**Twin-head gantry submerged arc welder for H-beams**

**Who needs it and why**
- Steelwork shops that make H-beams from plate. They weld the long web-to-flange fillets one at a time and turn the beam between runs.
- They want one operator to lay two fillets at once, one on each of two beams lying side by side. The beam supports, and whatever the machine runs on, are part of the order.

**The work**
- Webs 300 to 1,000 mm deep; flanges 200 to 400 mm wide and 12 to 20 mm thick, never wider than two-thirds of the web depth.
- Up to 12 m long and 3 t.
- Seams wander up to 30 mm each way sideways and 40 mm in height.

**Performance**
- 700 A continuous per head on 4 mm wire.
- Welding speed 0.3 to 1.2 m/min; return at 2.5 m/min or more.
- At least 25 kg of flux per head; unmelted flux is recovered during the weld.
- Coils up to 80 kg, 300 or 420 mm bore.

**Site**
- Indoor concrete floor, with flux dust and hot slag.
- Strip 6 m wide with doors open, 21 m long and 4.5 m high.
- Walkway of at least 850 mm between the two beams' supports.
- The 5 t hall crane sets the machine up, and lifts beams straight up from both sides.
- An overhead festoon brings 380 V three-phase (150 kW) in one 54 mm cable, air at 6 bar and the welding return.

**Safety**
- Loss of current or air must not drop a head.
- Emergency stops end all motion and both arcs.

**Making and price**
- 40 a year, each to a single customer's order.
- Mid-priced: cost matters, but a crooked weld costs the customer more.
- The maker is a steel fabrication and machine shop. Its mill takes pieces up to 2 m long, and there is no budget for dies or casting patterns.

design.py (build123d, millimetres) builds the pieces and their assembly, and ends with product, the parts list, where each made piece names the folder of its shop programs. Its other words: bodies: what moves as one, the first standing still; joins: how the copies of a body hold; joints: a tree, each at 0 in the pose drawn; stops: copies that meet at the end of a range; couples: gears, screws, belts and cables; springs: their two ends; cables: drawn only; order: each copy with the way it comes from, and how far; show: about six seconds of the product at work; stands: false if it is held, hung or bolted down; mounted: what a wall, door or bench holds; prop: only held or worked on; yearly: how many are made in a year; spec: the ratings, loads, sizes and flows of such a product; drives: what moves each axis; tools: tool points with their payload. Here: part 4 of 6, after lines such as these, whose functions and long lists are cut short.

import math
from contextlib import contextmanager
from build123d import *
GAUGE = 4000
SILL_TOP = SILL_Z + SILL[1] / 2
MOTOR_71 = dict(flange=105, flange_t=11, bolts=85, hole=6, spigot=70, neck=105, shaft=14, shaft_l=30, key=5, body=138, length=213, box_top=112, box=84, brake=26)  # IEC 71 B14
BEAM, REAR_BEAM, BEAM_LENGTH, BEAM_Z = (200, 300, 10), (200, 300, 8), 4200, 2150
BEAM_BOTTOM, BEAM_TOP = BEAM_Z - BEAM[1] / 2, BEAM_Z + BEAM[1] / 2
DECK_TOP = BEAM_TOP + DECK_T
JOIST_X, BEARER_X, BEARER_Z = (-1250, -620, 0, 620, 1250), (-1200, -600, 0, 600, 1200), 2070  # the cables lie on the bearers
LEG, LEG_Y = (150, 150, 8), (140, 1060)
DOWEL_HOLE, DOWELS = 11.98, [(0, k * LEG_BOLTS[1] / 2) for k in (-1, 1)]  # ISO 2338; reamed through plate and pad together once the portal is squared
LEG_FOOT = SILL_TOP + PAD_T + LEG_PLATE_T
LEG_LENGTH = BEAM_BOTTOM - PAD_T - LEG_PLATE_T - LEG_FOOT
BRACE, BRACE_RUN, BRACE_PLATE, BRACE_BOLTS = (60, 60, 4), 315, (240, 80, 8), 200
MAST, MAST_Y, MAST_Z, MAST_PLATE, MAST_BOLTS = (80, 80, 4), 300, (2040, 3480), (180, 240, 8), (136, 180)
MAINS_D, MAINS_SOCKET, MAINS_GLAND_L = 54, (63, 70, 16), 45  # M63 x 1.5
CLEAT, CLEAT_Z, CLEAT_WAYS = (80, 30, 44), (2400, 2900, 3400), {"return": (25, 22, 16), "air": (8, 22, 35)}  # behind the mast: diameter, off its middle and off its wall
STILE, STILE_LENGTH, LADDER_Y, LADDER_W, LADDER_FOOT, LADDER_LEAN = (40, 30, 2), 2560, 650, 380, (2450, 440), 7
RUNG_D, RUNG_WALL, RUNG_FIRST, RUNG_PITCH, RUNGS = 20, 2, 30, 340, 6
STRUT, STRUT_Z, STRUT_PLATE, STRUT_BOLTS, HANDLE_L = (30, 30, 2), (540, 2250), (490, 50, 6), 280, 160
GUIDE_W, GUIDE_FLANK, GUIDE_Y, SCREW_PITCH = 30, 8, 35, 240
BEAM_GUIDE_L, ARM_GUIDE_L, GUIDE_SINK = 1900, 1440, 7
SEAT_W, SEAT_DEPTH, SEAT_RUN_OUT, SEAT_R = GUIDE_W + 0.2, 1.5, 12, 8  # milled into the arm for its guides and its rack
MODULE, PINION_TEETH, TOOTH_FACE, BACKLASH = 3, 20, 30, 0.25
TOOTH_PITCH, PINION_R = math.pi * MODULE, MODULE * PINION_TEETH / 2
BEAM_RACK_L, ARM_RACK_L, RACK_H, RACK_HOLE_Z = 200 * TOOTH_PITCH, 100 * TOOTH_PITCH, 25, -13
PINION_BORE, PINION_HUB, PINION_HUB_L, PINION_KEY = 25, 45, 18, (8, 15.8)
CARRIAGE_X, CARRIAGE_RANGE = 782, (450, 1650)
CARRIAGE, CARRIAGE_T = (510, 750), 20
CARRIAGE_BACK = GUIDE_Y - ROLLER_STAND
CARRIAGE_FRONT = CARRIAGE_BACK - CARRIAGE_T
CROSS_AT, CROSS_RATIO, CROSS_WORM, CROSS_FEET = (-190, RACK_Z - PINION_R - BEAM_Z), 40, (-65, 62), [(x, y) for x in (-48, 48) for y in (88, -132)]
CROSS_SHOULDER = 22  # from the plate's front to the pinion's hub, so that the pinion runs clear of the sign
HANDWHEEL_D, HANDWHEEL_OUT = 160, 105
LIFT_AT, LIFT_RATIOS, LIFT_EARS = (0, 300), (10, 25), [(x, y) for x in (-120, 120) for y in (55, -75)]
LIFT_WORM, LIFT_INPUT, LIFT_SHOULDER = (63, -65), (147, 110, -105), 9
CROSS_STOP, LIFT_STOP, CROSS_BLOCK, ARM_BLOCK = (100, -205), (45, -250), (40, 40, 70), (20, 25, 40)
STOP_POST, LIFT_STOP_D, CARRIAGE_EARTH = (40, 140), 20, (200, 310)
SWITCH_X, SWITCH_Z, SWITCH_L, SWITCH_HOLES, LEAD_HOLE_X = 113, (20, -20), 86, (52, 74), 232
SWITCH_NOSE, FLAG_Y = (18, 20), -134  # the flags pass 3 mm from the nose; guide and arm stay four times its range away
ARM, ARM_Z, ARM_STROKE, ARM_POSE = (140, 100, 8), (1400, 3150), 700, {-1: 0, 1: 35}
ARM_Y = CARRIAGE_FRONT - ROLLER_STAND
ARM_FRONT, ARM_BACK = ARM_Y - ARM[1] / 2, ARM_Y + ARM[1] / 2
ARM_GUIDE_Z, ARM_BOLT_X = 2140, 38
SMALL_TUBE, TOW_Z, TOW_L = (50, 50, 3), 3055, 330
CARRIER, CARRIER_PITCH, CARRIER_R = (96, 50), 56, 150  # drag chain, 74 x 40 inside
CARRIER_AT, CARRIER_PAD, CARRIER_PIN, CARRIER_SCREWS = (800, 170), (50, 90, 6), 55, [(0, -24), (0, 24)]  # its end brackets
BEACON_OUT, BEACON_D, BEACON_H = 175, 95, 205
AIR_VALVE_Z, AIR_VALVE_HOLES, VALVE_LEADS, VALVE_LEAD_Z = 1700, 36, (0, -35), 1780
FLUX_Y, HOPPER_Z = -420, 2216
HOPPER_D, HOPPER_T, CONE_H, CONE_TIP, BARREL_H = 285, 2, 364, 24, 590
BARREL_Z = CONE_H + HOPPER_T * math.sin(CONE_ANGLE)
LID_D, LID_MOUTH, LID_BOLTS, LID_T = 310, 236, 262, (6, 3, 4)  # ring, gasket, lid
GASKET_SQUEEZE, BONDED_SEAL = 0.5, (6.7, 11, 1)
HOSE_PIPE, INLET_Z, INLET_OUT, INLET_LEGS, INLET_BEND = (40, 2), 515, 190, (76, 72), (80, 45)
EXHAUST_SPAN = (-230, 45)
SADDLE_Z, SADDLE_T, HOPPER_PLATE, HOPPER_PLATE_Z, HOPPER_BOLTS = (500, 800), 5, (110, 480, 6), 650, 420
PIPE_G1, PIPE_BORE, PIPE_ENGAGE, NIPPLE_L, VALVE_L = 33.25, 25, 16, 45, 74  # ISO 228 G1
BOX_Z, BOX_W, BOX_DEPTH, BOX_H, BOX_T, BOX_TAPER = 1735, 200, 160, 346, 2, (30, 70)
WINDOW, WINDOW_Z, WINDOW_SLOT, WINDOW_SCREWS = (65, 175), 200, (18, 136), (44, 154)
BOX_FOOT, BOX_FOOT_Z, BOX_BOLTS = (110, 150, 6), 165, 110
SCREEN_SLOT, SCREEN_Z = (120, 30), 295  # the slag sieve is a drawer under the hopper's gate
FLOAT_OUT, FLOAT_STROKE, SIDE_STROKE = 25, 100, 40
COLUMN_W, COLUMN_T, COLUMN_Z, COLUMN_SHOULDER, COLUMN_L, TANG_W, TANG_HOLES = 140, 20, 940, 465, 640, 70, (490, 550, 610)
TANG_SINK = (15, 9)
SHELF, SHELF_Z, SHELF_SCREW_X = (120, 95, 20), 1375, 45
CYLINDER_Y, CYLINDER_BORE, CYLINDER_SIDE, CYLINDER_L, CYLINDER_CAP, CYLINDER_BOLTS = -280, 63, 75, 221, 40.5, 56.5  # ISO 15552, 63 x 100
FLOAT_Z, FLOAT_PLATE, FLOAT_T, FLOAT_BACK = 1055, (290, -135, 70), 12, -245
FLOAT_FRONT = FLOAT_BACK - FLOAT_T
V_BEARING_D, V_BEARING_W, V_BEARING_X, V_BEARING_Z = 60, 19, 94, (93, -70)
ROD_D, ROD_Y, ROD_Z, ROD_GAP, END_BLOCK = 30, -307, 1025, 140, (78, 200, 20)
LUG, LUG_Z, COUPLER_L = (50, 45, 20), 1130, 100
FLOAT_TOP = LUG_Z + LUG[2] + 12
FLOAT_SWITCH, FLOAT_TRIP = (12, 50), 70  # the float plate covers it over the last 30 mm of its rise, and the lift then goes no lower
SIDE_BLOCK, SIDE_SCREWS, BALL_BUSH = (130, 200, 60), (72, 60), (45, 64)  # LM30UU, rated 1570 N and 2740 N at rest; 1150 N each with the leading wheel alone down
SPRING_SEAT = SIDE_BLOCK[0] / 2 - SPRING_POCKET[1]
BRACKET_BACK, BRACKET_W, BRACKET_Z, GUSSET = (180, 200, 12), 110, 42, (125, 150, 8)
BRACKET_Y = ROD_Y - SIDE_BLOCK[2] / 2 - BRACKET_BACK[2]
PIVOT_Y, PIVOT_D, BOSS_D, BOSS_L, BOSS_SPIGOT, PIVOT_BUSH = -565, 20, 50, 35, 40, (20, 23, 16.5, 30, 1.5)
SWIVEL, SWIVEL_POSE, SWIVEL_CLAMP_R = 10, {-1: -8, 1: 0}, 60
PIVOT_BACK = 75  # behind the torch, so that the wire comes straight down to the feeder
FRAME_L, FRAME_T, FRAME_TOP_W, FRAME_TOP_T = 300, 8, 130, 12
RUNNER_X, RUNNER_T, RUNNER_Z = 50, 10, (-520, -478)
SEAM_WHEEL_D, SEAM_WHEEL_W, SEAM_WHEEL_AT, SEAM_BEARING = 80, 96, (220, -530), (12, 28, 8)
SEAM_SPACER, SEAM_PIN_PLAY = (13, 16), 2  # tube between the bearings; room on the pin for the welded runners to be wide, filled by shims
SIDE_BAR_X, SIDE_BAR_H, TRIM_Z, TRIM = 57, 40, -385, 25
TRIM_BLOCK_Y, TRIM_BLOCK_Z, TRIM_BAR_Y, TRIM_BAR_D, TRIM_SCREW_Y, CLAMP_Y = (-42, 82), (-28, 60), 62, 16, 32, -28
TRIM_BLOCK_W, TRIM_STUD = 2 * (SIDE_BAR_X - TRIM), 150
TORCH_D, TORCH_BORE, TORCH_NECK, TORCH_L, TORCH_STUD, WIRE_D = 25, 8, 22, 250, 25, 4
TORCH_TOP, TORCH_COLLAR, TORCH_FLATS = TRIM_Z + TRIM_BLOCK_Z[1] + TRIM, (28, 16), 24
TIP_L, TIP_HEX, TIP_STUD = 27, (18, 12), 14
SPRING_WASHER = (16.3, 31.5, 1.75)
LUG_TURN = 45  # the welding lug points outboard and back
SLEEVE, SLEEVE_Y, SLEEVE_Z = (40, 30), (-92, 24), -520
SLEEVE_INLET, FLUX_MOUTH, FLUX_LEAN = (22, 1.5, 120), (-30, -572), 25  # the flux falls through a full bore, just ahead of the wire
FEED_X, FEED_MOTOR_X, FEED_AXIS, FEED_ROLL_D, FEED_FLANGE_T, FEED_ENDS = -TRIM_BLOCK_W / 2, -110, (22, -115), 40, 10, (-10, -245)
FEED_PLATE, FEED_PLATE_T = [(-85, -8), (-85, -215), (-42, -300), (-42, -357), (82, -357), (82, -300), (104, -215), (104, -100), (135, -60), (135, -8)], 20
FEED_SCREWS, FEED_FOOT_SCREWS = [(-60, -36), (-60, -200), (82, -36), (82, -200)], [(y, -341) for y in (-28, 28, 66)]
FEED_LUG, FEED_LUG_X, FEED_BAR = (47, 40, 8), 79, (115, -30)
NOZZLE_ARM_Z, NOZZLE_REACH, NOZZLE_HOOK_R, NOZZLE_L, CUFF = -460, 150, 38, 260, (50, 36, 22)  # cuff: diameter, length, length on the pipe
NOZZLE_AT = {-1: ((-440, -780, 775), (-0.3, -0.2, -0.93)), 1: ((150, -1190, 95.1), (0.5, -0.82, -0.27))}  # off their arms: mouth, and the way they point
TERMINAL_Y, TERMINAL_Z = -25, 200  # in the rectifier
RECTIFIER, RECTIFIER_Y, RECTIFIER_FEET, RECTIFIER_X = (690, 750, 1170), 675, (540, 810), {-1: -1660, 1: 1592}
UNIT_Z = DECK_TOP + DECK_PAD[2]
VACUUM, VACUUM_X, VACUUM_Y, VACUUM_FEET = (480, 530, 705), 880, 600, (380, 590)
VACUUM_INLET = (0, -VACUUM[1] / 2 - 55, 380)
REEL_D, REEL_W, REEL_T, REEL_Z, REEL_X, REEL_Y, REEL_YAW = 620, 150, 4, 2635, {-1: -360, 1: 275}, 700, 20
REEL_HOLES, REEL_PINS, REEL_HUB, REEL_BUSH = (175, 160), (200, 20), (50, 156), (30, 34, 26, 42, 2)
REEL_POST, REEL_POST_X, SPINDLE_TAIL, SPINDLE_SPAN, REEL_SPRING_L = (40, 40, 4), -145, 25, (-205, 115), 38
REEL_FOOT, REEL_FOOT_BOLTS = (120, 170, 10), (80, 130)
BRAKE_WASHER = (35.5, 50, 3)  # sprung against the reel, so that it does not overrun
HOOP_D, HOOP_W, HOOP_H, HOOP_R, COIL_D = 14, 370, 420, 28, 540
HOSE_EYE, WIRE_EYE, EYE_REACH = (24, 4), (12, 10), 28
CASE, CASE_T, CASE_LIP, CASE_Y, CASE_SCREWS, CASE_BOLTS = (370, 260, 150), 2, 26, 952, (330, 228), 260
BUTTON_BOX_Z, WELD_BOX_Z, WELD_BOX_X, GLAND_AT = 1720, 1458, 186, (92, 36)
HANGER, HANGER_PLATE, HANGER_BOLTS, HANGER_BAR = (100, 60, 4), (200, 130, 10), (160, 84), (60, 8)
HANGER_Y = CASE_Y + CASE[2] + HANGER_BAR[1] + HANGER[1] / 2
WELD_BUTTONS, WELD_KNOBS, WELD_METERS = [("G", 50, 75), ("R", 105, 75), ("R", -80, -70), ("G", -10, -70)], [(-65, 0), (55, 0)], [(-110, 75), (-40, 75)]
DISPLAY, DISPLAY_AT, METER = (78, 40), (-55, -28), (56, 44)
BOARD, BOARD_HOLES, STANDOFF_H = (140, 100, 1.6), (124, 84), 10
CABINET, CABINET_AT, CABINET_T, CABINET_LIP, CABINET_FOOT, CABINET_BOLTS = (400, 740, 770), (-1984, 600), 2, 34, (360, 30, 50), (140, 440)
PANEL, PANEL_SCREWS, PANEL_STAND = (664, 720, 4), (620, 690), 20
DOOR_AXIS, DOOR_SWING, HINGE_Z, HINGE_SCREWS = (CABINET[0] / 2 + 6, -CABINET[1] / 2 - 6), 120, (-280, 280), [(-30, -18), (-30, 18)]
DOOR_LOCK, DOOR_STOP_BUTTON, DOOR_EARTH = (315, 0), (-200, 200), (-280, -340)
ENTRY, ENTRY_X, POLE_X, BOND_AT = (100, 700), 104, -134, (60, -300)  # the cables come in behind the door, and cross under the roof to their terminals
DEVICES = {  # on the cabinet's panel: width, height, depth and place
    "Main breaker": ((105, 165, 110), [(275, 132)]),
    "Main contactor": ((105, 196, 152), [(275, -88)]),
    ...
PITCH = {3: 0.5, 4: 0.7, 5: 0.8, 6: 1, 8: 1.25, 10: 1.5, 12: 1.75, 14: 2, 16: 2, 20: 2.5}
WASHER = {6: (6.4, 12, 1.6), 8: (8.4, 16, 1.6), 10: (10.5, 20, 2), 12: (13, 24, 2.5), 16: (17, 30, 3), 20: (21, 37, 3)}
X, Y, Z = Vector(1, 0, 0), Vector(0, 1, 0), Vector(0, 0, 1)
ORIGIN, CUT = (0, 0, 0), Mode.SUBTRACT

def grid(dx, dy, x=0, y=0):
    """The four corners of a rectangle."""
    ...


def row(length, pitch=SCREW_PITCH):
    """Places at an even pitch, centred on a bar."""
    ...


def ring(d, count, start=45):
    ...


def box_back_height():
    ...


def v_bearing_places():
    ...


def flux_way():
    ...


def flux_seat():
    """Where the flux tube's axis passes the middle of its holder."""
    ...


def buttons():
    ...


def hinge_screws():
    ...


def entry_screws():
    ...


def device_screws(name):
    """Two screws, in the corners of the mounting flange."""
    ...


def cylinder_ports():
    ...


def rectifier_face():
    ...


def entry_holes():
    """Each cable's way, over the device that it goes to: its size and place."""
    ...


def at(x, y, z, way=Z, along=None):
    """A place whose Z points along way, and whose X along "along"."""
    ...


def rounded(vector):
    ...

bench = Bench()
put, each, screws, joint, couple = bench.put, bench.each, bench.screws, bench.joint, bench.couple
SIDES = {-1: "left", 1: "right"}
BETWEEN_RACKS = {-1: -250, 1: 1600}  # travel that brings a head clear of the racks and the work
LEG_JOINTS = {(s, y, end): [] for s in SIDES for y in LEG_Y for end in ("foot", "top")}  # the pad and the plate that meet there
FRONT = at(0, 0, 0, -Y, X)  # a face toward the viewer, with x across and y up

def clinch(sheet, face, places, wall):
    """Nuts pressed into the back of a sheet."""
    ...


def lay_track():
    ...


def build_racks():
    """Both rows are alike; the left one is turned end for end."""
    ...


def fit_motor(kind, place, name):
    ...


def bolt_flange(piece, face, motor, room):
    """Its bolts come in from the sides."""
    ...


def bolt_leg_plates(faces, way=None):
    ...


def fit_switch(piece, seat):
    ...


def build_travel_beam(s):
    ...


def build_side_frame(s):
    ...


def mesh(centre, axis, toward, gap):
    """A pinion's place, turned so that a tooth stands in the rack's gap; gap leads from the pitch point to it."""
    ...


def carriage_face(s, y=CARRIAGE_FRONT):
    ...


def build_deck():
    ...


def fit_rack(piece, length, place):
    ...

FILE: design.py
def brace_portal():
    for s in SIDES:
        bolt_leg_plates([at(s * GAUGE / 2, y, LEG_FOOT + LEG_LENGTH, -Z, X) for y in LEG_Y], [-Z * 40, s * X * 500])
        with bench.on(frame=at(s * (GAUGE - LEG[0]) / 2, LEG_Y[1], BEAM_BOTTOM, Z, -s * X)):
            feet, way = (at(0, 0, -BRACE_RUN, X, Z), at(BRACE_RUN, 0, 0, -Z, X)), (X + Z).normalized()
            with bench.group(f"{SIDES[s]} brace", (X - Z).normalized()):
                brace = put("Knee brace", at(BRACE_PLATE[2], 0, -BRACE_RUN, way, Y.cross(way)))
                for foot in feet:
                    put("Brace plate", foot, Plane(foot).z_dir * -1, weld=brace)
            for foot in feet:
                screws("Bolt M8x16", foot, [(-BRACE_BOLTS / 2, 0), (BRACE_BOLTS / 2, 0)], BRACE_PLATE[2], 25)
    for (s, y, end), plates in LEG_JOINTS.items():
        seat = Pos(s * GAUGE / 2, y, SILL_TOP) if end == "foot" else at(s * GAUGE / 2, y, BEAM_BOTTOM, -Z, X)
        each("Dowel", [seat * Pos(u, v, 2) for u, v in DOWELS], travel=40, press=plates)


def mast_x():
    return BEAM_LENGTH / 2 + MAST_PLATE[2] + MAST[0] / 2


def fit_mast_and_ladder():
    wall = BEAM_LENGTH / 2
    foot = at(wall, MAST_Y, BEAM_Z, X, Y)
    with bench.group("mast", X):
        plate = put("Mast plate", foot)
        mast = put("Mast", Pos(mast_x(), MAST_Y, MAST_Z[0]), X, weld=plate)
        put("Mast bush", at(mast_x(), MAST_Y, MAST_Z[0], -Z, X), press=mast)
        with bench.on(frame=Pos(mast_x(), MAST_Y, MAST_Z[1])):
            cap = put("Mast cap", Pos(), weld=mast)
            put("Gland socket", Pos(), weld=cap)
            put("Mains gland", Pos(0, 0, MAINS_SOCKET[2]))
        for piece, out in (("Cable cleat", 0), ("Cap screw M6x50", CLEAT[2])):
            each(piece, [at(mast_x(), MAST_Y + MAST[1] / 2 + out, z, Y, X) for z in CLEAT_Z])
    screws("Bolt M8x16", foot, grid(*MAST_BOLTS), MAST_PLATE[2])
    lean, feet = Pos(LADDER_FOOT[0], LADDER_Y, LADDER_FOOT[1]) * Rot(0, -LADDER_LEAN, 0), [at(wall, LADDER_Y, z, X, Y) for z in STRUT_Z]
    with bench.group("ladder", X):
        stiles = {-1: put("Stile", lean * Pos(0, -LADDER_W / 2, 0))}
        rungs = each("Rung", [lean * at(0, -(LADDER_W + STILE[1]) / 2, RUNG_FIRST + k * RUNG_PITCH, Y) for k in range(RUNGS)], weld=stiles[-1])
        stiles[1] = put("Stile", lean * Pos(0, LADDER_W / 2, 0), Y, weld=rungs)
        beside, top = (LADDER_W + STILE[1] + STRUT[1]) / 2, (lean * Pos(0, 0, STILE_LENGTH - 30)).position
        for piece, foot in zip(("Lower strut", "Upper strut"), feet):
            struts = [put(piece, foot * Pos(k * beside, 0, STRUT_PLATE[2]), k * Y, weld=stile) for k, stile in stiles.items()]
            put("Strut plate", foot, -X, weld=struts)
        for k, stile in stiles.items():
            put("Ladder handle", at(top.X - HANDLE_L / 2, LADDER_Y + k * beside, top.Z, X, Y), k * Y, weld=stile)
        for k, rung in enumerate(rungs):
            for j in (-1, 1):
                put("Rung plug", lean * at(0, j * (LADDER_W + STILE[1]) / 2, RUNG_FIRST + k * RUNG_PITCH, j * Y), press=rung)
    for foot in feet:
        screws("Bolt M8x16", foot, [(-STRUT_BOLTS / 2, 0), (STRUT_BOLTS / 2, 0)], STRUT_PLATE[2])


def fit_pinion(place, body):
    pinion = put("Pinion", place, body=body)
    put("Set screw M6x8", place * at(PINION_BORE / 2 + 11, 0, PINION_HUB_L / 2, X), body=body)
    return pinion


def fit_cross_drive(s, rack):
    side = SIDES[s]
    output, crank = f"{side} cross pinion", f"{side} handwheel"
    face = carriage_face(s) * Pos(s * CROSS_AT[0], CROSS_AT[1])
    x, z = face.position.X, face.position.Z
    turn = mesh((x, CARRIAGE_FRONT + CROSS_SHOULDER, z), Y, Z, X * ((TOOTH_PITCH / 2 - x) % TOOTH_PITCH))
    worm = at(x, CARRIAGE_FRONT - CROSS_WORM[1], z + CROSS_WORM[0], -s * X, -Z)
    with bench.group(f"{side} cross drive", -Y):
        with bench.together(-Y):
            put("Cross reducer case", face)
            gears = [put("Cross worm", worm, body=crank), put("Cross worm wheel", turn, body=output)]
        pinion = fit_pinion(turn, output)
        put("Handwheel", worm * Pos(0, 0, HANDWHEEL_OUT), body=crank)
        put("Set screw M6x8", worm * at(18, 0, HANDWHEEL_OUT + 9, X), body=crank)
    screws("Bolt M10x30", face, CROSS_FEET, 12)
    joint(output, "hinge", turn.position, Y)
    joint(crank, "hinge", worm.position, X)
    couple(output, f"{side} carriage", [pinion, rack], ratio=-s * math.degrees(1 / PINION_R))
    couple(crank, output, gears, ratio=CROSS_RATIO, unit=True)
    for z in SWITCH_Z:
        fit_switch("Lift switch", carriage_face(s) * at(s * SWITCH_X, z, 0, Z, s * X))


def arm_frame(s):
    return Pos(s * CARRIAGE_X, 0, ARM_POSE[s])


def build_arm(s):
    name, reach = f"{SIDES[s]} lift", ARM_STROKE / 2
    with bench.on(name, arm_frame(s)), bench.group(f"{SIDES[s]} arm", Z):
        post = put(f"{SIDES[s].title()} arm", Pos(0, ARM_Y, ARM_Z[0]))
        stop_z = [BEAM_Z + LIFT_STOP[1] + k * (reach + (LIFT_STOP_D + ARM_BLOCK[2]) / 2) - ARM_BLOCK[2] / 2 for k in (1, -1)]
        stops = each("Arm block", [Pos(s * LIFT_STOP[0], ARM_BACK + ARM_BLOCK[1] / 2, z) for z in stop_z], Y, weld=post)
        flag_z = [BEAM_Z + z + k * (reach - 5) for z, k in zip(SWITCH_Z, (1, -1))]
        each("Arm block", [at(s * ARM[0] / 2, FLAG_Y, z, s * X, Y) for z in flag_z], s * X, weld=post)
        put("Arm block", Pos(s * (RACK_HOLE_Z - PINION_R), ARM_BACK + ARM_BLOCK[1] / 2, BEAM_Z + LIFT_AT[1] + ARM_RACK_L / 2), Y, weld=post)
        tow = put("Tow bar", at(0, ARM_BACK, TOW_Z, Y, X), weld=post)
        put("Carrier pad", Pos(0, CARRIER_AT[1], TOW_Z + SMALL_TUBE[1] / 2), weld=tow)
        if s > 0:
            put("Beacon bracket", at(-(BEACON_OUT + ARM[0] / 2 + 25) / 2, ARM_Y, ARM_Z[1] - 16, Z, -X), -X, weld=post)
        each("Arm grommet", [at(x, ARM_FRONT, VALVE_LEAD_Z, -Y) for x in VALVE_LEADS], snap=post)
        for k, z in zip((-1, 1), ARM_Z):
            put("Arm bush", at(0, ARM_Y, z, k * Z, X), press=post)
            seat = at(k * (ARM[0] / 2 - SEAT_DEPTH), ARM_Y, ARM_GUIDE_Z, k * X, Z)
            put("Arm guide", seat)
            screws("Cap screw M6x30", seat, [(x, 0) for x in row(ARM_GUIDE_L)], GUIDE_W - GUIDE_SINK)
        rack = fit_rack("Arm rack", ARM_RACK_L, at(-s * PINION_R, ARM_BACK - SEAT_DEPTH + TOOTH_FACE / 2, BEAM_Z + LIFT_AT[1], s * X, s * Z))
    screw = put("Cap screw M20x50", at(s * (CARRIAGE_X + LIFT_STOP[0]), CARRIAGE_BACK, BEAM_Z + LIFT_STOP[1], Y))
    travel = [-reach - ARM_POSE[s], reach - ARM_POSE[s]]
    joint(name, "slide", (s * CARRIAGE_X, ARM_Y, BEAM_Z), Z, range=travel, after={"travel": BETWEEN_RACKS[s]})
    for value, stop in zip(travel, stops):
        bench.stop(name, value, screw, stop)
    return rack


def fit_lift_drive(s, rack):
    side = SIDES[s]
    output, middle, rotor = f"{side} lift pinion", f"{side} lift worm", f"{side} lift rotor"
    face = carriage_face(s, CARRIAGE_BACK) * Pos(*LIFT_AT)
    turn = mesh(face.position - Y * LIFT_SHOULDER, -Y, -s * X, Z * ((ARM_POSE[s] + TOOTH_PITCH / 2) % TOOTH_PITCH))
    shaft = face * at(s * LIFT_WORM[0], 0, LIFT_WORM[1], Y)
    flange = face * at(s * LIFT_INPUT[0], *LIFT_INPUT[1:], -s * X, s * Z)
    with bench.group(f"{side} lift drive", [Y * 130, Z * 150, s * X * 1800]):
        with bench.together(Y):
            put(f"{side.title()} lift case", face)
            gears = [put("Lift input worm", flange * Rot(180, 0, 0), body=rotor), put("Lift middle shaft", shaft, body=middle), put("Lift worm wheel", turn, body=output)]
        pinion = fit_pinion(turn, output)
        motor = fit_motor("Lift", flange, rotor)
        bolt_flange("Bolt M6x16", flange * Pos(0, 0, 8), MOTOR_71, 18)
    screws("Cap screw M8x30", face, LIFT_EARS, CARRIAGE_T)
    for name, place, axis in ((output, turn, Y), (middle, shaft, Z), (rotor, flange, X)):
        joint(name, "hinge", place.position, axis)
    couple(output, f"{side} lift", [pinion, rack], ratio=s * math.degrees(1 / PINION_R))
    couple(middle, output, gears[1:], ratio=LIFT_RATIOS[1], unit=True)
    couple(rotor, middle, gears[:2], ratio=LIFT_RATIOS[0], unit=True)
    bench.drives.append({"joint": f"{side} lift", "by": motor, "rated": 4500, "peak": 7500, "speed": 17, "brake": True})


def fit_valve(name, z, toward):
    place = at(0, 0, z, Z, toward)
    with bench.together(-Z):
        body, ball = put("Flux valve body", place), put("Flux valve ball", place, body=name)
    joint(name, "hinge", (0, 0, z), toward, range=[0, 90], holds_by=[ball, body])


def fit_hopper(s):
    side, rim = SIDES[s], BARREL_Z + BARREL_H
    with bench.on(frame=Pos(0, FLUX_Y, HOPPER_Z)):
        plate = Pos(0, ARM_FRONT - FLUX_Y, HOPPER_PLATE_Z) * FRONT
        with bench.group(f"{side} hopper", -Y):
            cone = put("Hopper cone", Pos())
            put("Nipple", Pos(0, 0, HOPPER_T - NIPPLE_L), -Z, weld=cone)
            with bench.on(frame=at(0, 0, BARREL_Z, Z, -s * X)):
                barrel = put("Hopper barrel", Pos(), weld=cone)
                inlet = put("Hopper inlet", Pos(INLET_OUT, 0, INLET_Z), [-X * 60, Z * 200], weld=barrel)
            saddles = each("Hopper saddle", [Pos(0, 0, z) for z in SADDLE_Z], Y, weld=barrel)
            put("Hopper plate", plate, Y, weld=saddles)
            collar = put("Hopper ring", Pos(0, 0, rim), weld=barrel)
            put("Eye", at(0, -HOPPER_D / 2 - 3, rim - EYE_REACH, -Y, X), -Y, weld=collar)
            put("Hopper gasket", Pos(0, 0, rim + LID_T[0]))
            with bench.group(f"{side} lid", Z):
                lid = put("Hopper lid", Pos(0, 0, rim + sum(LID_T[:2]) - GASKET_SQUEEZE))
                exhaust = put("Exhaust tube", Pos(0, 0, rim + EXHAUST_SPAN[0]), weld=lid)
            for piece, under in (("Bonded seal", 0), ("Bolt M6x16", BONDED_SEAL[2])):
                screws(piece, Pos(), ring(LID_BOLTS, 6, 0), rim + sum(LID_T) - GASKET_SQUEEZE + under)
            middle = HOPPER_T - NIPPLE_L + PIPE_ENGAGE - VALVE_L / 2
            fit_valve(f"{side} hopper gate", middle, Y)
            put("Flux spout", Pos(0, 0, middle - VALVE_L / 2), -Z)
        screws("Bolt M8x16", plate, grid(2 * ARM_BOLT_X, HOPPER_BOLTS), HOPPER_PLATE[2], 20)
        put("Hose cuff", at(-s * INLET_OUT, 0, BARREL_Z + INLET_Z, -s * X, Z), clamp=inlet)
        put("Hose cuff", Pos(0, 0, rim + EXHAUST_SPAN[1]), clamp=exhaust)
        bench.tools.append({"on": barrel, "at": bench.point(0, 0, CONE_H), "payload_kg": 50})


def fit_flux_box(s):
    with bench.on(frame=Pos(0, FLUX_Y, BOX_Z)):
        foot, window = Pos(0, ARM_FRONT - FLUX_Y, BOX_FOOT_Z) * FRONT, Pos(0, -BOX_DEPTH / 2, WINDOW_Z) * FRONT
        with bench.group(f"{SIDES[s]} flux box", [-Z * 15, -Y * 400]):
            wrap = put("Flux box wrap", Pos())
            clinch(wrap, window, grid(*WINDOW_SCREWS), BOX_T)
            put("Nipple", Pos(0, 0, BOX_T - NIPPLE_L), -Z, weld=wrap)
            walls = [put("Flux box side", at(k * (BOX_W / 2 - BOX_T), 0, 0, k * X, k * Y), weld=wrap) for k in (-1, 1)]
            back = put("Flux box back", Pos(0, BOX_DEPTH / 2, BOX_H - box_back_height() / 2) * FRONT, Y, weld=[wrap, *walls])
            put("Flux box lid", Pos(0, 0, BOX_H), weld=[wrap, back, *walls])
            stay = put("Flux box stay", at(0, BOX_DEPTH / 2, BOX_FOOT_Z, Y, X), weld=back)
            put("Flux box foot", foot, Y, weld=stay)
            put("Window pane", window)
            put("Window frame", window * Pos(0, 0, 3))
            screws("Pan screw M4x10", window, grid(*WINDOW_SCREWS), 5)
            middle = BOX_T - NIPPLE_L + PIPE_ENGAGE - VALVE_L / 2
            fit_valve(f"{SIDES[s]} flux valve", middle, Y)
            tail = put("Hose tail", Pos(0, 0, middle - VALVE_L / 2), -Z)
            put("Flux cuff", at(0, 0, middle - VALVE_L / 2 - 40, -Z, Y), clamp=tail)
        screws("Bolt M8x16", foot, grid(2 * ARM_BOLT_X, BOX_BOLTS), BOX_FOOT[2])
        drawer = f"{SIDES[s]} sieve"
        screen = put("Flux screen", at(0, 0, SCREEN_Z, Z, s * X), s * X, BOX_W + 10, body=drawer)
        joint(drawer, "slide", (0, 0, SCREEN_Z), s * X, range=[0, BOX_W + 10], comes_out=True)
        bench.stop(drawer, 0, screen, walls[s > 0])

def fit_float(s):
    side = SIDES[s]
    rise, sway = f"{side} float", f"{side} side float"
    column_face, top = Pos(0, ARM_FRONT, COLUMN_Z) * FRONT, SHELF_Z + SHELF[2]
    with bench.group(f"{side} column", -Y):
        column = put("Float column", column_face)
        put("Cylinder shelf", Pos(0, CYLINDER_Y, SHELF_Z), -Y)
        each("Cap screw M8x35", [at(k * SHELF_SCREW_X, ARM_FRONT, SHELF_Z + SHELF[2] / 2, Y) for k in (-1, 1)])
        seat = Pos(0, ARM_FRONT, FLOAT_TOP + FLOAT_TRIP) * FRONT
        put("Float switch", seat * Pos(0, 0, ARM_FRONT - FLOAT_BACK - 2 - FLOAT_SWITCH[1]))
        for place in (Pos(0, 0, COLUMN_T), Rot(180, 0, 0)):
            put("Switch nut", seat * place)
    screws("Cap screw M8x20", column_face, [(0, y) for y in TANG_HOLES], COLUMN_T - TANG_SINK[1])
    cylinder = at(0, CYLINDER_Y, top, -Z, X)
    with bench.together(Z):
        ram = [put("Cylinder body", cylinder), put("Cylinder rod", cylinder, body=rise)]
    screws("Cap screw M8x35", cylinder, grid(CYLINDER_BOLTS, CYLINDER_BOLTS), SHELF[2])
    put("Rod nut", Pos(0, CYLINDER_Y, LUG_Z + LUG[2] + COUPLER_L), -Z, body=rise)
    each("Air elbow", [at(0, CYLINDER_Y - CYLINDER_SIDE / 2, top - z, -Y, -s * X) for z in cylinder_ports()])
    face = Pos(0, FLOAT_BACK, FLOAT_Z) * FRONT
    inside, slide = FLOAT_PLATE[0] / 2 - END_BLOCK[2], Pos(0, ROD_Y, ROD_Z) * FRONT
    with bench.on(rise), bench.group(rise, -Z):
        plate = put("Float plate", face)
        each("Rod block", [at(x, FLOAT_FRONT, ROD_Z, X, -Y) for x in (-FLOAT_PLATE[0] / 2, inside)], -Y, weld=plate)
        put("Float lug", Pos(0, FLOAT_FRONT - LUG[1] / 2, LUG_Z), -Y, weld=plate)
        put("Rod coupler", Pos(0, CYLINDER_Y, LUG_Z + LUG[2]))
        for n, (x, z) in enumerate(v_bearing_places(), 1):
            name, seat = f"{side} float roller {n}", Pos(x, ARM_FRONT - COLUMN_T / 2, FLOAT_Z + z) * FRONT
            with bench.together(Y):
                put("V bearing inner", seat)
                race = put("V bearing outer", seat, body=name)
            put("Bolt M12x60", seat * at(0, 0, -V_BEARING_W / 2, -Z))
            put("Large washer" if z > 0 else "Washer M12", face * Pos(x, z, FLOAT_T))
            put("Lock nut M12", face * Pos(x, z, FLOAT_T + (4 if z > 0 else WASHER[12][2])))
            joint(name, "hinge", seat.position, Y)
            couple(name, rise, [race, column], friction=True)
        with bench.on(sway), bench.group(sway, -Y):
            slider = put("Side block", slide)
            for k in (-1, 1):
                each("Ball bush", [at(k * (SIDE_BLOCK[0] / 2 - BALL_BUSH[1]), ROD_Y, ROD_Z + j * ROD_GAP / 2, k * X) for j in (-1, 1)], glue=slider)  # retaining compound
                spring = put("Side spring", at(k * SPRING_SEAT, ROD_Y, ROD_Z, k * X))
                bench.springs.append({"copy": spring, "from": [sway, bench.point(k * SPRING_SEAT, ROD_Y, ROD_Z)], "to": [rise, bench.point(k * inside, ROD_Y, ROD_Z)]})
        each("Side rod", [at(-FLOAT_PLATE[0] / 2, ROD_Y, ROD_Z + j * ROD_GAP / 2, X) for j in (-1, 1)])
        each("Set screw M6x12", [at(x, ROD_Y - ROD_D / 2 - 12, ROD_Z + z, -Y) for x, z in grid(FLOAT_PLATE[0] - END_BLOCK[2], ROD_GAP)])
        for k in (-1, 1):
            bench.stop(sway, k * SIDE_STROKE, slider, put("Bolt M12x80", at(k * FLOAT_PLATE[0] / 2, ROD_Y, ROD_Z, k * X), travel=90))
        joint(sway, "slide", slide.position, X, range=[-SIDE_STROKE, SIDE_STROKE])
    joint(rise, "slide", face.position, Z, range=[0, FLOAT_STROKE])
    for value in (0, FLOAT_STROKE):
        bench.stop(rise, value, *ram[::-1])
    bench.drives.append({"joint": rise, "by": ram, "rated": 1180, "peak": 1680, "speed": 100, "brake": False})  # pull at 4.2 and 6 bar; 0.5 bar pushes it down


def fit_bracket(s):
    back, top = Pos(0, BRACKET_Y + BRACKET_BACK[2], ROD_Z) * FRONT, FLOAT_Z + BRACKET_Z + BRACKET_BACK[2]
    with bench.group(f"{SIDES[s]} bracket", -Y):
        plate = put("Bracket back", back)
        reach = put("Bracket arm", Pos(0, PIVOT_Y, FLOAT_Z + BRACKET_Z), -Y, weld=plate)
        for k in (-1, 1):
            put("Bracket gusset", at(k * (BRACKET_W + GUSSET[2]) / 2 + GUSSET[2] / 2, BRACKET_Y, top, -X, -Y), k * X, weld=[plate, reach])
        boss = put("Pivot boss", Pos(0, PIVOT_Y, top - BOSS_L), -Z, weld=reach)
        put("Pivot bush", Pos(0, PIVOT_Y, top), press=boss)
        put("Pivot bush", at(0, PIVOT_Y, top - BOSS_L, -Z), press=boss)
    screws("Cap screw M8x30", back, grid(*SIDE_SCREWS), BRACKET_BACK[2])
    return reach


def fit_torch(s, bars):
    side = SIDES[s]
    trim, screw, height = f"{side} torch trim", f"{side} trim screw", f"{side} torch height"
    outer, top = SIDE_BAR_X + FRAME_T, TORCH_TOP
    clamp = put("Trim block", Pos(0, 0, TRIM_Z), [Z * 120, X * 300], body=trim)
    put("Trim bar", at(-outer, TRIM_BAR_Y, TRIM_Z, X), press=bars)
    ends = {}
    with bench.on(screw):
        for k, piece in ((-1, "Star knob"), (1, "Lock nut M10")):
            put("Washer M10", at(k * (outer + 0.05), TRIM_SCREW_Y, TRIM_Z, k * X))
            ends[k] = put(piece, at(k * (outer + 2.05), TRIM_SCREW_Y, TRIM_Z, k * X), travel=TRIM_STUD + 10)
    with bench.on(height):
        with bench.group(f"{side} torch", -Z), bench.on(frame=aisle_side(s)):
            torch = put("Torch", Pos(0, 0, top - TORCH_L))
            tip = put("Contact tip", Pos(0, 0, top - TORCH_L), -Z)
            with bench.group(f"{side} flux sleeve", -Z):
                put("Flux sleeve", Pos(0, 0, SLEEVE_Z))
                mouth = at(0, *FLUX_MOUTH, flux_way(), flux_way().cross(X) * -1)
                inlet = put("Sleeve inlet", mouth)
                put("Set screw M6x8", at(*(flux_seat() + Vector(SLEEVE_INLET[0] / 2 + 8, 0, SLEEVE_Z)), X))
                put("Flux cuff", mouth * Pos(0, 0, SLEEVE_INLET[2]), clamp=inlet)
            put("Set screw M6x12", at(0, TORCH_NECK / 2 + 11.98, SLEEVE_Z + SLEEVE[1] / 2, Y))
        lug = put("Welding lug", Pos(0, 0, top) * Rot(0, 0, s * LUG_TURN), [Z * 30, X * 300])
        put("Spring washer", Pos(0, 0, top + 6), [Z * 25, -s * Y * 40, X * 300])
        put("Nut M16", Pos(0, 0, top + 6 + SPRING_WASHER[2]) * Rot(0, 0, s * LUG_TURN + 90), [Z * 25, -s * Y * 40, X * 300])
    put("Cap screw M8x45", at(12 - TRIM_BLOCK_W / 2, CLAMP_Y, TRIM_Z, -X), body=trim)
    joint(trim, "slide", (0, 0, TRIM_Z), X, range=[-TRIM, TRIM])
    joint(screw, "hinge", (0, TRIM_SCREW_Y, TRIM_Z), X, range=[k * 360 * TRIM / PITCH[10] for k in (-1, 1)])
    joint(height, "slide", (0, 0, TRIM_Z), Z, on=trim, range=[-TRIM, TRIM], holds_by=[clamp, torch])
    couple(trim, screw, [clamp, ends[-1]], ratio=-PITCH[10] / 360)
    for k, bar, stop in zip((-1, 1), bars, (lug, torch)):
        bench.stop(screw, -k * 360 * TRIM / PITCH[10], clamp, bar)
        bench.stop(height, k * TRIM, stop, clamp)
    bench.tools.append({"on": tip, "at": bench.point(0, 0, top - TORCH_L - TIP_L), "payload_kg": 5})


def screw_insulator(d, length, places):
    for piece, under in ((f"Washer M{d}", 0), (f"Cap screw M{d}x{length}", WASHER[d][2])):
        each(piece, [at(FEED_X - FEED_PLATE_T - under, y, z, -X) for y, z in places])


def fit_feeder(s, lugs):
    feed, idler = f"{SIDES[s]} wire feed", f"{SIDES[s]} pressure roll"
    with bench.on(f"{SIDES[s]} torch trim"):
        with bench.group(f"{SIDES[s]} feeder", [-Y * 45, -X * 300]):
            with bench.together(X):
                put("Feeder head", Pos())
                put("Feeder gear case", Pos())
                motor = [put("Feeder motor", Pos()), put("Feed roll", Pos(), body=feed)]
                put("Pressure roll", Pos(), body=idler)
            put("Feeder insulator", at(FEED_X - FEED_PLATE_T, 0, 0, X, Y), -X, 240)
            screw_insulator(6, 30, FEED_SCREWS)
        screw_insulator(8, 40, FEED_FOOT_SCREWS)
        put("Conduit socket", Pos(0, 0, FEED_ENDS[0]))
        joint(feed, "hinge", (0, *FEED_AXIS), X)
        joint(idler, "hinge", (0, -FEED_AXIS[0], FEED_AXIS[1]), X)
    put("Feeder bar", at(-FEED_LUG_X - FEED_LUG[2], *FEED_BAR, X), travel=200, press=lugs)
    bench.drives.append({"joint": feed, "by": motor, "rated": 15, "peak": 30, "speed": 120, "brake": False})


def swivel_frame(s):
    return Pos(0, PIVOT_Y, FLOAT_Z) * Rot(0, 0, SWIVEL_POSE[s]) * Pos(0, -PIVOT_BACK, 0)


def aisle_side(s):
    """Both guide frames are alike; the left one is turned round, so that its motor also points at the aisle."""
    return at(0, 0, 0, Z, s * X)


def fit_guide_frame(s, bracket):
    side, name, inner = SIDES[s], f"{SIDES[s]} swivel", FRAME_L / 2 - FRAME_T
    with bench.on(name, swivel_frame(s)):
        with bench.group(f"{side} guide frame", -Z):
            top = put("Frame top", Pos())
            put("Pivot pin", Pos(0, PIVOT_BACK, 0), weld=top)
            put("Clamp post", Pos(0, PIVOT_BACK + SWIVEL_CLAMP_R, FRAME_TOP_T), weld=top)
            ends = [put("Frame end", at(0, k * inner, 0, k * Y, -k * X), -Z, weld=top) for k in (-1, 1)]
            put("Nozzle arm", at(0, FRAME_L / 2 + NOZZLE_REACH, NOZZLE_ARM_Z + 6 + 6 * s, -s * Z, -s * X), Y, weld=ends[1])
            with bench.on(frame=aisle_side(s)):
                bars = [put("Frame side bar", at(k * SIDE_BAR_X - FRAME_T * (k < 0), 0, TRIM_Z, X, Y), k * X, weld=ends) for k in (-1, 1)]
                for k in (-1, 1):
                    put("Frame runner", at(k * RUNNER_X, 0, 0, k * X, k * Y), weld=ends)
                lugs = [put("Feeder lug", at(k * FEED_LUG_X - FEED_LUG[2] * (k < 0), inner - FEED_LUG[0] / 2, FEED_BAR[1], X, Y), k * X, weld=ends[s > 0]) for k in (-1, 1)]
                for k in (-1, 1):
                    wheel, y, z = f"{side} seam wheel {(k + 3) // 2}", k * SEAM_WHEEL_AT[0], SEAM_WHEEL_AT[1]
                    pin = f"Seam pin-{len(bench.places.get('Seam pin', [])) + 1}"
                    with bench.group(wheel, -Z):
                        spool = put("Seam wheel", at(0, y, z, X), body=wheel)
                        put("Seam spacer", at(SEAM_BEARING[2] - SEAM_WHEEL_W / 2, y, z, X), travel=SEAM_WHEEL_W)
                        for j in (-1, 1):
                            seat = at(j * (SEAM_WHEEL_W / 2 - SEAM_BEARING[2]), y, z, j * X)
                            with bench.together(j * X):
                                put("Seam bearing outer", seat, body=wheel, press=spool)
                                put("Seam bearing inner", seat)
                    each("Shim", [at(j * SEAM_WHEEL_W / 2, y, z, j * X) for j in (-1, 1)], -Z)
                    put("Seam pin", at(0, y, z, X), -X)
                    put("Shim", at(RUNNER_X + RUNNER_T + 0.05, y, z, X))
                    put("Pin circlip", at(RUNNER_X + RUNNER_T + SEAM_PIN_PLAY + 0.05, y, z, X), snap=pin)
                    joint(wheel, "hinge", (0, y, z), X)
                fit_torch(s, bars)
                fit_feeder(s, lugs)
            put("Bolt M6x20", at(0, FRAME_L / 2 + NOZZLE_REACH + NOZZLE_HOOK_R + 2, NOZZLE_ARM_Z + 6, Y))
        shoulder = BRACKET_Z + BRACKET_BACK[2]
        put("Washer M16", Pos(0, PIVOT_BACK, shoulder + PIVOT_BUSH[4]))
        put("Lock nut M16", Pos(0, PIVOT_BACK, shoulder + PIVOT_BUSH[4] + WASHER[16][2]))
        washer = put("Washer M8", Pos(0, PIVOT_BACK + SWIVEL_CLAMP_R, shoulder))
        screw = put("Cap screw M8x30", Pos(0, PIVOT_BACK + SWIVEL_CLAMP_R, shoulder + WASHER[8][2]))
    travel = [k * SWIVEL - SWIVEL_POSE[s] for k in (-1, 1)]
    joint(name, "hinge", (0, PIVOT_Y, FLOAT_Z), Z, range=travel, holds_by=[washer, bracket])
    for value in travel:
        bench.stop(name, value, screw, bracket)


def build_head(s, cross_rack):
    side = SIDES[s]
    with bench.on(f"{side} carriage"):
        fit_cross_drive(s, cross_rack)
        fit_lift_drive(s, build_arm(s))
    with bench.on(f"{side} lift", arm_frame(s)):
        with bench.on(frame=Pos(s * FLOAT_OUT, 0, 0)):
            fit_float(s)
            with bench.on(f"{side} side float"):
                fit_guide_frame(s, fit_bracket(s))
        valve = at(0, ARM_FRONT, AIR_VALVE_Z, -Y, X)
        with bench.together(-Y):
            put("Air valve", valve)
            put("Air valve plug", valve)
        screws("Pan screw M4x45", valve, [(k * AIR_VALVE_HOLES / 2, 0) for k in (-1, 1)], 35)
        fit_hopper(s)
        fit_flux_box(s)
        if s > 0:
            with bench.together(Z):
                for part in ("base", "lens"):
                    put(f"Beacon {part}", Pos(-BEACON_OUT, ARM_Y, ARM_Z[1] - 10))
            put("Nut M12", at(-BEACON_OUT, ARM_Y, ARM_Z[1] - 16, -Z))


def carrier_frame(s):
    return at(s * (CARRIER_AT[0] + CARRIER_PIN), CARRIER_AT[1], DECK_TOP + CARRIER[1] / 2, -s * Y, s * X)


def tow_frame(s):
    return at(s * (CARRIAGE_X + CARRIER_PIN), CARRIER_AT[1], TOW_Z + ARM_POSE[s] + (SMALL_TUBE[1] + CARRIER[1]) / 2, -s * Y, s * X)


def fit_carrier(s):
    for piece, body, pin in (("Drag chain", "travel", carrier_frame(s)), ("Chain bracket", f"{SIDES[s]} lift", tow_frame(s))):
        with bench.on(body):
            put(piece, pin, Z)
            screws("Pan screw M5x8", pin * at(-CARRIER_PIN, -CARRIER[1] / 2, 0, Y, X), CARRIER_SCREWS, CARRIER_PAD[2] + 3)


def reel_frame(s):
    """X runs along the spindle, away from the post."""
    return Pos(REEL_X[s], REEL_Y, REEL_Z) * Rot(0, 0, 90 + s * (90 - REEL_YAW))


def fit_reel(s):
    name, along = f"{SIDES[s]} reel", lambda x, y=0, z=0, k=1: at(x, y, z, k * X, Z)
    hub_end, pins = REEL_HUB[1] / 2, ring(2 * REEL_PINS[0], 4)
    with bench.on(frame=reel_frame(s)):
        foot = Pos(REEL_POST_X, 0, UNIT_Z - REEL_Z)
        with bench.group(name + " stand", Z):
            plate = put("Reel foot", foot)
            post = put("Reel post", foot * Pos(0, 0, REEL_FOOT[2]), weld=plate)
            put("Reel spindle", along(0), weld=post)
        screws("Bolt M10x20", foot, grid(*REEL_FOOT_BOLTS), REEL_FOOT[2])
        x = hub_end + REEL_BUSH[4]
        put("Reel spring", along(-x - BRAKE_WASHER[2] - REEL_SPRING_L), [X * 240, Z * 800])
        washer = put("Brake washer", along(-x - BRAKE_WASHER[2]), [X * 200, Z * 800])
        with bench.on(name), bench.group(name, [X * 200, Z * 800]):
            hub = put("Reel hub", along(0))
            put("Reel flange", along(-REEL_W / 2), -X, weld=hub)
            bushes = [put("Reel bush", along(k * hub_end, k=k), press=hub) for k in (-1, 1)]
            spokes = screws("Reel pin", along(REEL_T - REEL_W / 2), pins)
            screws("Bolt M8x16", along(-REEL_W / 2, k=-1), pins)
            if s > 0:
                put("Wire coil", along(REEL_T - REEL_W / 2 + 1), rests=spokes)
            put("Reel flange", along(REEL_W / 2 - REEL_T))
            screws("Bolt M8x16", along(REEL_W / 2), pins)
        put("Washer M20", along(x))
        put("Lock nut M20", along(x + WASHER[20][2]))
        with bench.group(f"{SIDES[s]} hoop", Z):
            hoop = put("Reel hoop", Pos())
            seat = at(0, -s * WIRE_EYE[1] / 2, HOOP_H - HOOP_D / 2 - EYE_REACH, s * Y, -s * X)
            put("Wire eye", seat, -Z, weld=hoop)
            put("Conduit socket", seat * Pos(0, 0, WIRE_EYE[1]))
        put("Bolt M6x35", at(SPINDLE_SPAN[0], 0, 0, -X))
        joint(name, "hinge", ORIGIN, X, holds_by=[washer, bushes[0]])


def load_deck(s):
    with bench.on(frame=Pos(RECTIFIER_X[s], RECTIFIER_Y, UNIT_Z)):
        face = Pos(0, rectifier_face(), 0) * FRONT
        with bench.together(Z):
            put("Rectifier case", Pos())
            for z in (160, 1030):
                put("Rectifier panel", face * Pos(0, z))
            for x in (-210, -72):
                put("Rectifier meter", face * Pos(x, 1068, 3))
                put("Rectifier dial", face * Pos(x, 1079.5, 14))
            for part, x, z in (("green lamp", 30, 1065), ("amber lamp", 120, 1065), ("red lamp", 210, 1065), ("knob", 100, 975), ("toggle", -210, 975), ("toggle", -110, 975)):
                put(f"Rectifier {part}", face * Pos(x, z, 3))
            put("Rectifier terminals", Pos(0, TERMINAL_Y, 0))
            put("Rectifier transformer", Pos(0, 150, 46))
            put("Rectifier choke", Pos(0, -180, 46))
            put("Rectifier stack", Pos(0, 130, 566))
            put("Rectifier fan", at(0, RECTIFIER[1] / 2 - 16, 850, -Y))
        screws("Bolt M10x16", Pos(), grid(*RECTIFIER_FEET), 6)
    with bench.on(frame=Pos(s * VACUUM_X, VACUUM_Y, UNIT_Z)):
        with bench.together(Z):
            case = put("Vacuum case", Pos())
            put("Vacuum blower", Pos(0, 0, 44))
            put("Vacuum filter", Pos(0, 0, VACUUM[2] - 304))
        screws("Bolt M10x16", Pos(), grid(*VACUUM_FEET), 6)
        put("Hose cuff", Pos(VACUUM_INLET), clamp=case)


def hang_nozzle(s):
    """Until it is clamped in its arm, it swings on its hose."""
    name, mouth, way = f"{SIDES[s]} nozzle", *map(Vector, NOZZLE_AT[s])
    with bench.on(name), bench.group(name, -s * X):
        nozzle = put("Suction nozzle", at(*mouth, way, Z.cross(way).cross(way)))
        put("Nozzle grid", at(*mouth, way, Z.cross(way).cross(way)), -way, weld=nozzle)
        put("Hose cuff", at(*mouth, -way, way.cross(Z).cross(way)), clamp=nozzle)
    joint(name, "ball", mouth, way.normalized(), on="travel", slack=True, range=[-10, 10])  # it is the hose that bends


def fit_panel_devices(face, devices, travel=None):
    for piece in dict.fromkeys(piece for piece, _, _ in devices):
        screws(piece, face, [(x, y) for other, x, y in devices if other == piece], travel=travel)
    each("Panel nut", [face * at(x, y, -CASE_T, -Z) for _, x, y in devices], travel=travel)


def fit_control_box(name, x, z, glands):
    """glands: the side on which its cables leave."""
    colours = {"G": "Green button", "R": "Red button", "Y": "Yellow button", "W": "White button", "E": "Stop button"}
    with bench.on(frame=Pos(x, CASE_Y, z)):
        back, face = Pos(0, CASE[2] - CASE_T, 0) * FRONT, Pos(0, -CASE_T, 0) * FRONT
        with bench.group(name, -Y):
            tray = put("Box tray", Pos())
            clinch(tray, FRONT, grid(*CASE_SCREWS), CASE_T)
            for k in (-1, 1):
                put("Gland end" if k == glands else "Box end", at(k * CASE[0] / 2 - CASE_T * (k > 0), CASE[2] / 2, 0, X, Y), k * X, weld=tray)
            fit_panel_devices(at(glands * CASE[0] / 2, GLAND_AT[0], 0, glands * X, Y), [("Gland", 0, k * GLAND_AT[1]) for k in (-1, 0, 1)])
            screws("Standoff", back, grid(*BOARD_HOLES))
            screws("Nut M3", back * at(0, 0, -CASE_T, -Z, X), grid(*BOARD_HOLES))
            put("Feed board" if x else "Button terminals", back * at(0, 0, STANDOFF_H, Z, glands * X))
            screws("Pan screw M3x6", back, grid(*BOARD_HOLES), STANDOFF_H + BOARD[2])
        screws("Bolt M8x10", back, [(-CASE_BOLTS / 2, 0), (CASE_BOLTS / 2, 0)])
        with bench.group(name + " front", -Y):
            sheet = put("Welder panel" if x else "Button panel", FRONT)
            devices = [(colours[kind], u, v) for kind, u, v in (WELD_BUTTONS if x else buttons())]
            fit_panel_devices(face, devices + [(f"{kind} knob", *p) for kind, p in zip(("Current", "Speed"), WELD_KNOBS) if x])
            each("Panel meter" if x else "Speed display", [face * Pos(*p) for p in (WELD_METERS if x else [DISPLAY_AT])], snap=sheet)
        screws("Pan screw M4x8", face, grid(*CASE_SCREWS))


def hang_controls():
    top = at(0, HANGER_Y - 20, BEAM_BOTTOM, -Z, X)
    with bench.group("hanger", -Z):
        plate = put("Hanger plate", top)
        post = put("Hanger", at(0, HANGER_Y, BEAM_BOTTOM - HANGER_PLATE[2], -Z, X), weld=plate)
        for piece, z in (("Upper hanger bar", BUTTON_BOX_Z), ("Lower hanger bar", WELD_BOX_Z)):
            put(piece, Pos(0, HANGER_Y - HANGER[1] / 2, z) * FRONT, weld=post)
    screws("Bolt M8x20", top, grid(*HANGER_BOLTS), HANGER_PLATE[2])
    fit_control_box("button box", 0, BUTTON_BOX_Z, -1)
    for s in SIDES:
        fit_control_box(f"{SIDES[s]} welder box", s * WELD_BOX_X, WELD_BOX_Z, s)


def cabinet_frame():
    """Its door faces the walkway, away from the racks."""
    return at(*CABINET_AT, SILL_TOP + CABINET_FOOT[2] + CABINET[2] / 2, Z, -X)


def fit_earth_lug(seat, fastener):
    """On a patch that is kept free of paint; the lug points along +Y."""
    for piece, z in (("Serrated washer", 0), ("Earth lug", 1), (fastener, 2.5)):
        put(piece, seat * Pos(0, 0, z))


def fit_earth_stud(outside, wall=CABINET_T):
    put("Earth stud", outside, travel=400)
    fit_earth_lug(outside * Pos(0, 0, -wall) * Rot(0, 180, 0), "Nut M6")


def fit_bond_stud(outside, wall=CABINET_T):
    """The same for the 70 mm2 bonds."""
    put("Bond stud", outside)
    for piece, z in (("Bond washer", 0), ("Bond lug", 1), ("Nut M10", 5)):
        put(piece, outside * Pos(0, 0, -wall) * Rot(0, 180, 0) * Pos(0, 0, z), travel=400)


def door_face():
    return at(CABINET[0] / 2 + CABINET_T, 0, 0, X, Y)


def fit_cabinet_door(wrap, side_wall):
    door, lock, face = "cabinet door", "door lock", door_face()
    with bench.on(door), bench.group(door, [-Y * 22, X * CABINET[0]]):
        sheet = put("Cabinet door", face * Pos(0, 0, -CABINET_T))
        for z in HINGE_Z:
            with bench.together([X * 60, -Y * 60]):
                leaves = put("Hinge door leaf", Pos(*DOOR_AXIS, z), weld=sheet), put("Hinge frame leaf", Pos(*DOOR_AXIS, z), body="travel")
        fit_earth_stud(face * Pos(*DOOR_EARTH))
        fit_panel_devices(face, [("Breaker handle", *DEVICES["Main breaker"][1][0]), ("Stop button", *DOOR_STOP_BUTTON)])
        barrel = put("Door lock", face * Pos(*DOOR_LOCK))
        put("Panel nut", face * at(*DOOR_LOCK, -CABINET_T, -Z))
        tongue = put("Door lock tongue", face * Pos(*DOOR_LOCK), -X, body=lock)
    screws("Pan screw M4x8", side_wall, hinge_screws(), 3)
    joint(door, "hinge", (*DOOR_AXIS, 0), -Z, range=[0, DOOR_SWING], after={lock: 90}, holds_by="hand")
    joint(lock, "hinge", (CABINET[0] / 2, *DOOR_LOCK), X, on=door, range=[0, 90], holds_by=[tongue, barrel])
    bench.stop(door, 0, sheet, wrap)
    bench.stop(door, DOOR_SWING, *leaves)


def fit_cabinet():
    half, high, deep = CABINET[0] / 2, CABINET[2] / 2, PANEL_STAND + PANEL[2]
    with bench.on(frame=cabinet_frame()):
        wall, side_wall, entry = at(CABINET_T - half, 0, 0, X, Y), Pos(0, -CABINET[1] / 2, 0) * FRONT, Pos(ENTRY_X, 0, high)
        with bench.group("cabinet", X, CABINET[0]):
            wrap = put("Cabinet wrap", Pos())
            clinch(wrap, side_wall, hinge_screws(), CABINET_T)
            put("Cabinet floor", Pos(0, 0, -high), -Z, weld=wrap)
            with bench.group("cabinet top", Z):
                roof = put("Cabinet roof", Pos(0, 0, high - CABINET_T), weld=wrap)
                clinch(roof, entry, entry_screws(), CABINET_T)
            put("Cable entry", entry)
            screws("Pan screw M4x20", entry, entry_screws(), 14)
            with bench.group("switchgear", X):
                put("Cabinet panel", wall * Pos(0, 0, PANEL_STAND))
                each("Panel spacer", [wall * Pos(x, y) for x, y in grid(*PANEL_SCREWS)], -X)
                screws("Bolt M6x12", wall, grid(*PANEL_SCREWS), deep)
                for piece, (_, places) in DEVICES.items():
                    screws(piece, wall, places, deep)
                screws("Pan screw M4x8", wall, [(x + u, y + v) for piece, (_, places) in DEVICES.items() for x, y in places for u, v in device_screws(piece)], deep + 4)
                screws("Breaker shaft", wall, DEVICES["Main breaker"][1], deep + DEVICES["Main breaker"][0][2])
            each("Bolt M6x10", [at(-half, y, z, -X) for y, z in grid(*PANEL_SCREWS)])
            fit_bond_stud(side_wall * Pos(*BOND_AT))
            fit_earth_stud(side_wall * Pos(2 * BOND_AT[0], DOOR_EARTH[1]))
        screws("Bolt M10x16", Pos(0, 0, CABINET_T - high), grid(*CABINET_BOLTS))
        fit_cabinet_door(wrap, side_wall)


lay_track()
with bench.on("travel"):
    for side in SIDES:
        build_travel_beam(side)
        build_side_frame(side)
    with bench.group("deck", Z):
        cross_racks = build_deck()
    brace_portal()
    fit_cabinet()
    fit_mast_and_ladder()
    for side in SIDES:
        build_head(side, cross_racks[side])
        fit_carrier(side)
        fit_reel(side)
    for side in SIDES:
        load_deck(side)
    hang_controls()
build_racks()

for side in SIDES:
    hang_nozzle(side)


# Cables and hoses. Each is laid along corners, which are rounded to the bend that it bears.

RUBBER, AIR_TUBE, EARTH = "black rubber", "#3a8fc4 plastic", "#8fb020 plastic"
UNDER_Z, HANG = BEARER_Z + 20, 2000  # height on the bearers; bend of what hangs free
LANES = {"air": 140, "feed": 151, "weld": CARRIER_AT[1], "valve": 188, "float": 195, "beacon": 202, "lift": 223, 20: 233, -20: 240}  # y on the deck; the first six lie in the drag chain
ENTRIES = {kind: [place for _, place in ways] for kind, ways in entry_holes().items()}
SHEATH_END, FESTOON_Z = CABINET[2] / 2 - 25, MAST_Z[1] + 250  # where the power cables are stripped; where the hall's festoon takes over


def on(body, *points, frame=Location()):
    return [(body, (frame * Pos(Vector(p))).position) for p in points]


def cable(d, finish, corners, bend=0):
    points = [p for _, p in corners]
    ways = [(b - a).normalized() for a, b in zip(points, points[1:])]
    wanted = [0, *[max(bend, 4 * d) * math.tan(math.radians(u.get_angle(v)) / 2) for u, v in zip(ways, ways[1:])], 0]
    shares = [min(1, (b - a).length / (u + v + 1e-9)) for a, b, u, v in zip(points, points[1:], wanted, wanted[1:])]
    through = [(*corners[0], ways[0])]
    for k, (body, point) in enumerate(corners[1:-1], 1):
        cut = wanted[k] * min(shares[k - 1], shares[k])
        through += [(body, point - ways[k - 1] * cut, ways[k - 1]), (body, point + ways[k] * cut, ways[k])]
    kept = [through[0], *[b for a, b in zip(through, through[1:]) if min((b[1] - p).length for p in (a[1], points[-1])) > 1], (*corners[-1], ways[-1])]
    bench.cables.append({"d": d, "finish": finish, "through": [[body, rounded(p), rounded(way)] for body, p, way in kept]})


def terminal(name, copy, row_side, column=0):
    """A screw terminal in the cabinet, on the top (1) or bottom (-1) row of its device."""
    (w, h, depth), places = DEVICES[name]
    y, z = places[copy]
    return Vector(CABINET_T - CABINET[0] / 2 + PANEL_STAND + PANEL[2] + 0.7 * depth, y + column * w / 8, z + row_side * (0.36 * h - 6.5))


def pole(name, copy, end, phase, layer=0):
    """Where a power core goes into the top (1) or bottom (-1) face of its device."""
    (w, h, _), places = DEVICES[name]
    y, z = places[copy]
    return Vector(POLE_X + 14 * layer, y + phase * w / 3, z + end * (h / 2 - 13))


def core(d, *points, finish=RUBBER):
    cable(d, finish, on("travel", *points, frame=cabinet_frame()))


def cabinet_exit(height, kind="small"):
    """Up from the next free hole of the cable entry; the small cables come from the terminal strip."""
    x, y = ENTRIES[kind].pop(0)
    level = SHEATH_END - 18 + 0.7 * x
    inside = [(POLE_X - x, y, pole("Terminal strip", 0, 1, 0).Z - 5), (POLE_X - x, y, level), (ENTRY_X + x, y, level), (ENTRY_X + x, y, CABINET[2] / 2)] if kind == "small" else [(ENTRY_X + x, y, SHEATH_END)]
    return on("travel", *inside, (ENTRY_X + x, y, height - cabinet_frame().position.Z), frame=cabinet_frame())


def from_cabinet(to_x=None, kind="small", height=UNDER_Z):
    """In under the side beam, and along the bearers."""
    under = BEAM_BOTTOM - 75
    rise = cabinet_exit(under, kind)
    y = rise[-1][1].Y
    return rise + on("travel", (-1780, y, under), *([(-1560, y, height), (to_x, y, height)] if to_x else []))


def from_mast(dx, dy, y, to_x, height=UNDER_Z):
    """Down the mast, back behind the front leg, and in under the side beam at y."""
    x, under = mast_x() + dx, BEAM_BOTTOM - 35
    return on("travel", (x, MAST_Y + dy, FESTOON_Z), (x, MAST_Y + dy, 1800), (x, y, under), (1800, y, under), (1600, y, height), (to_x, y, height))
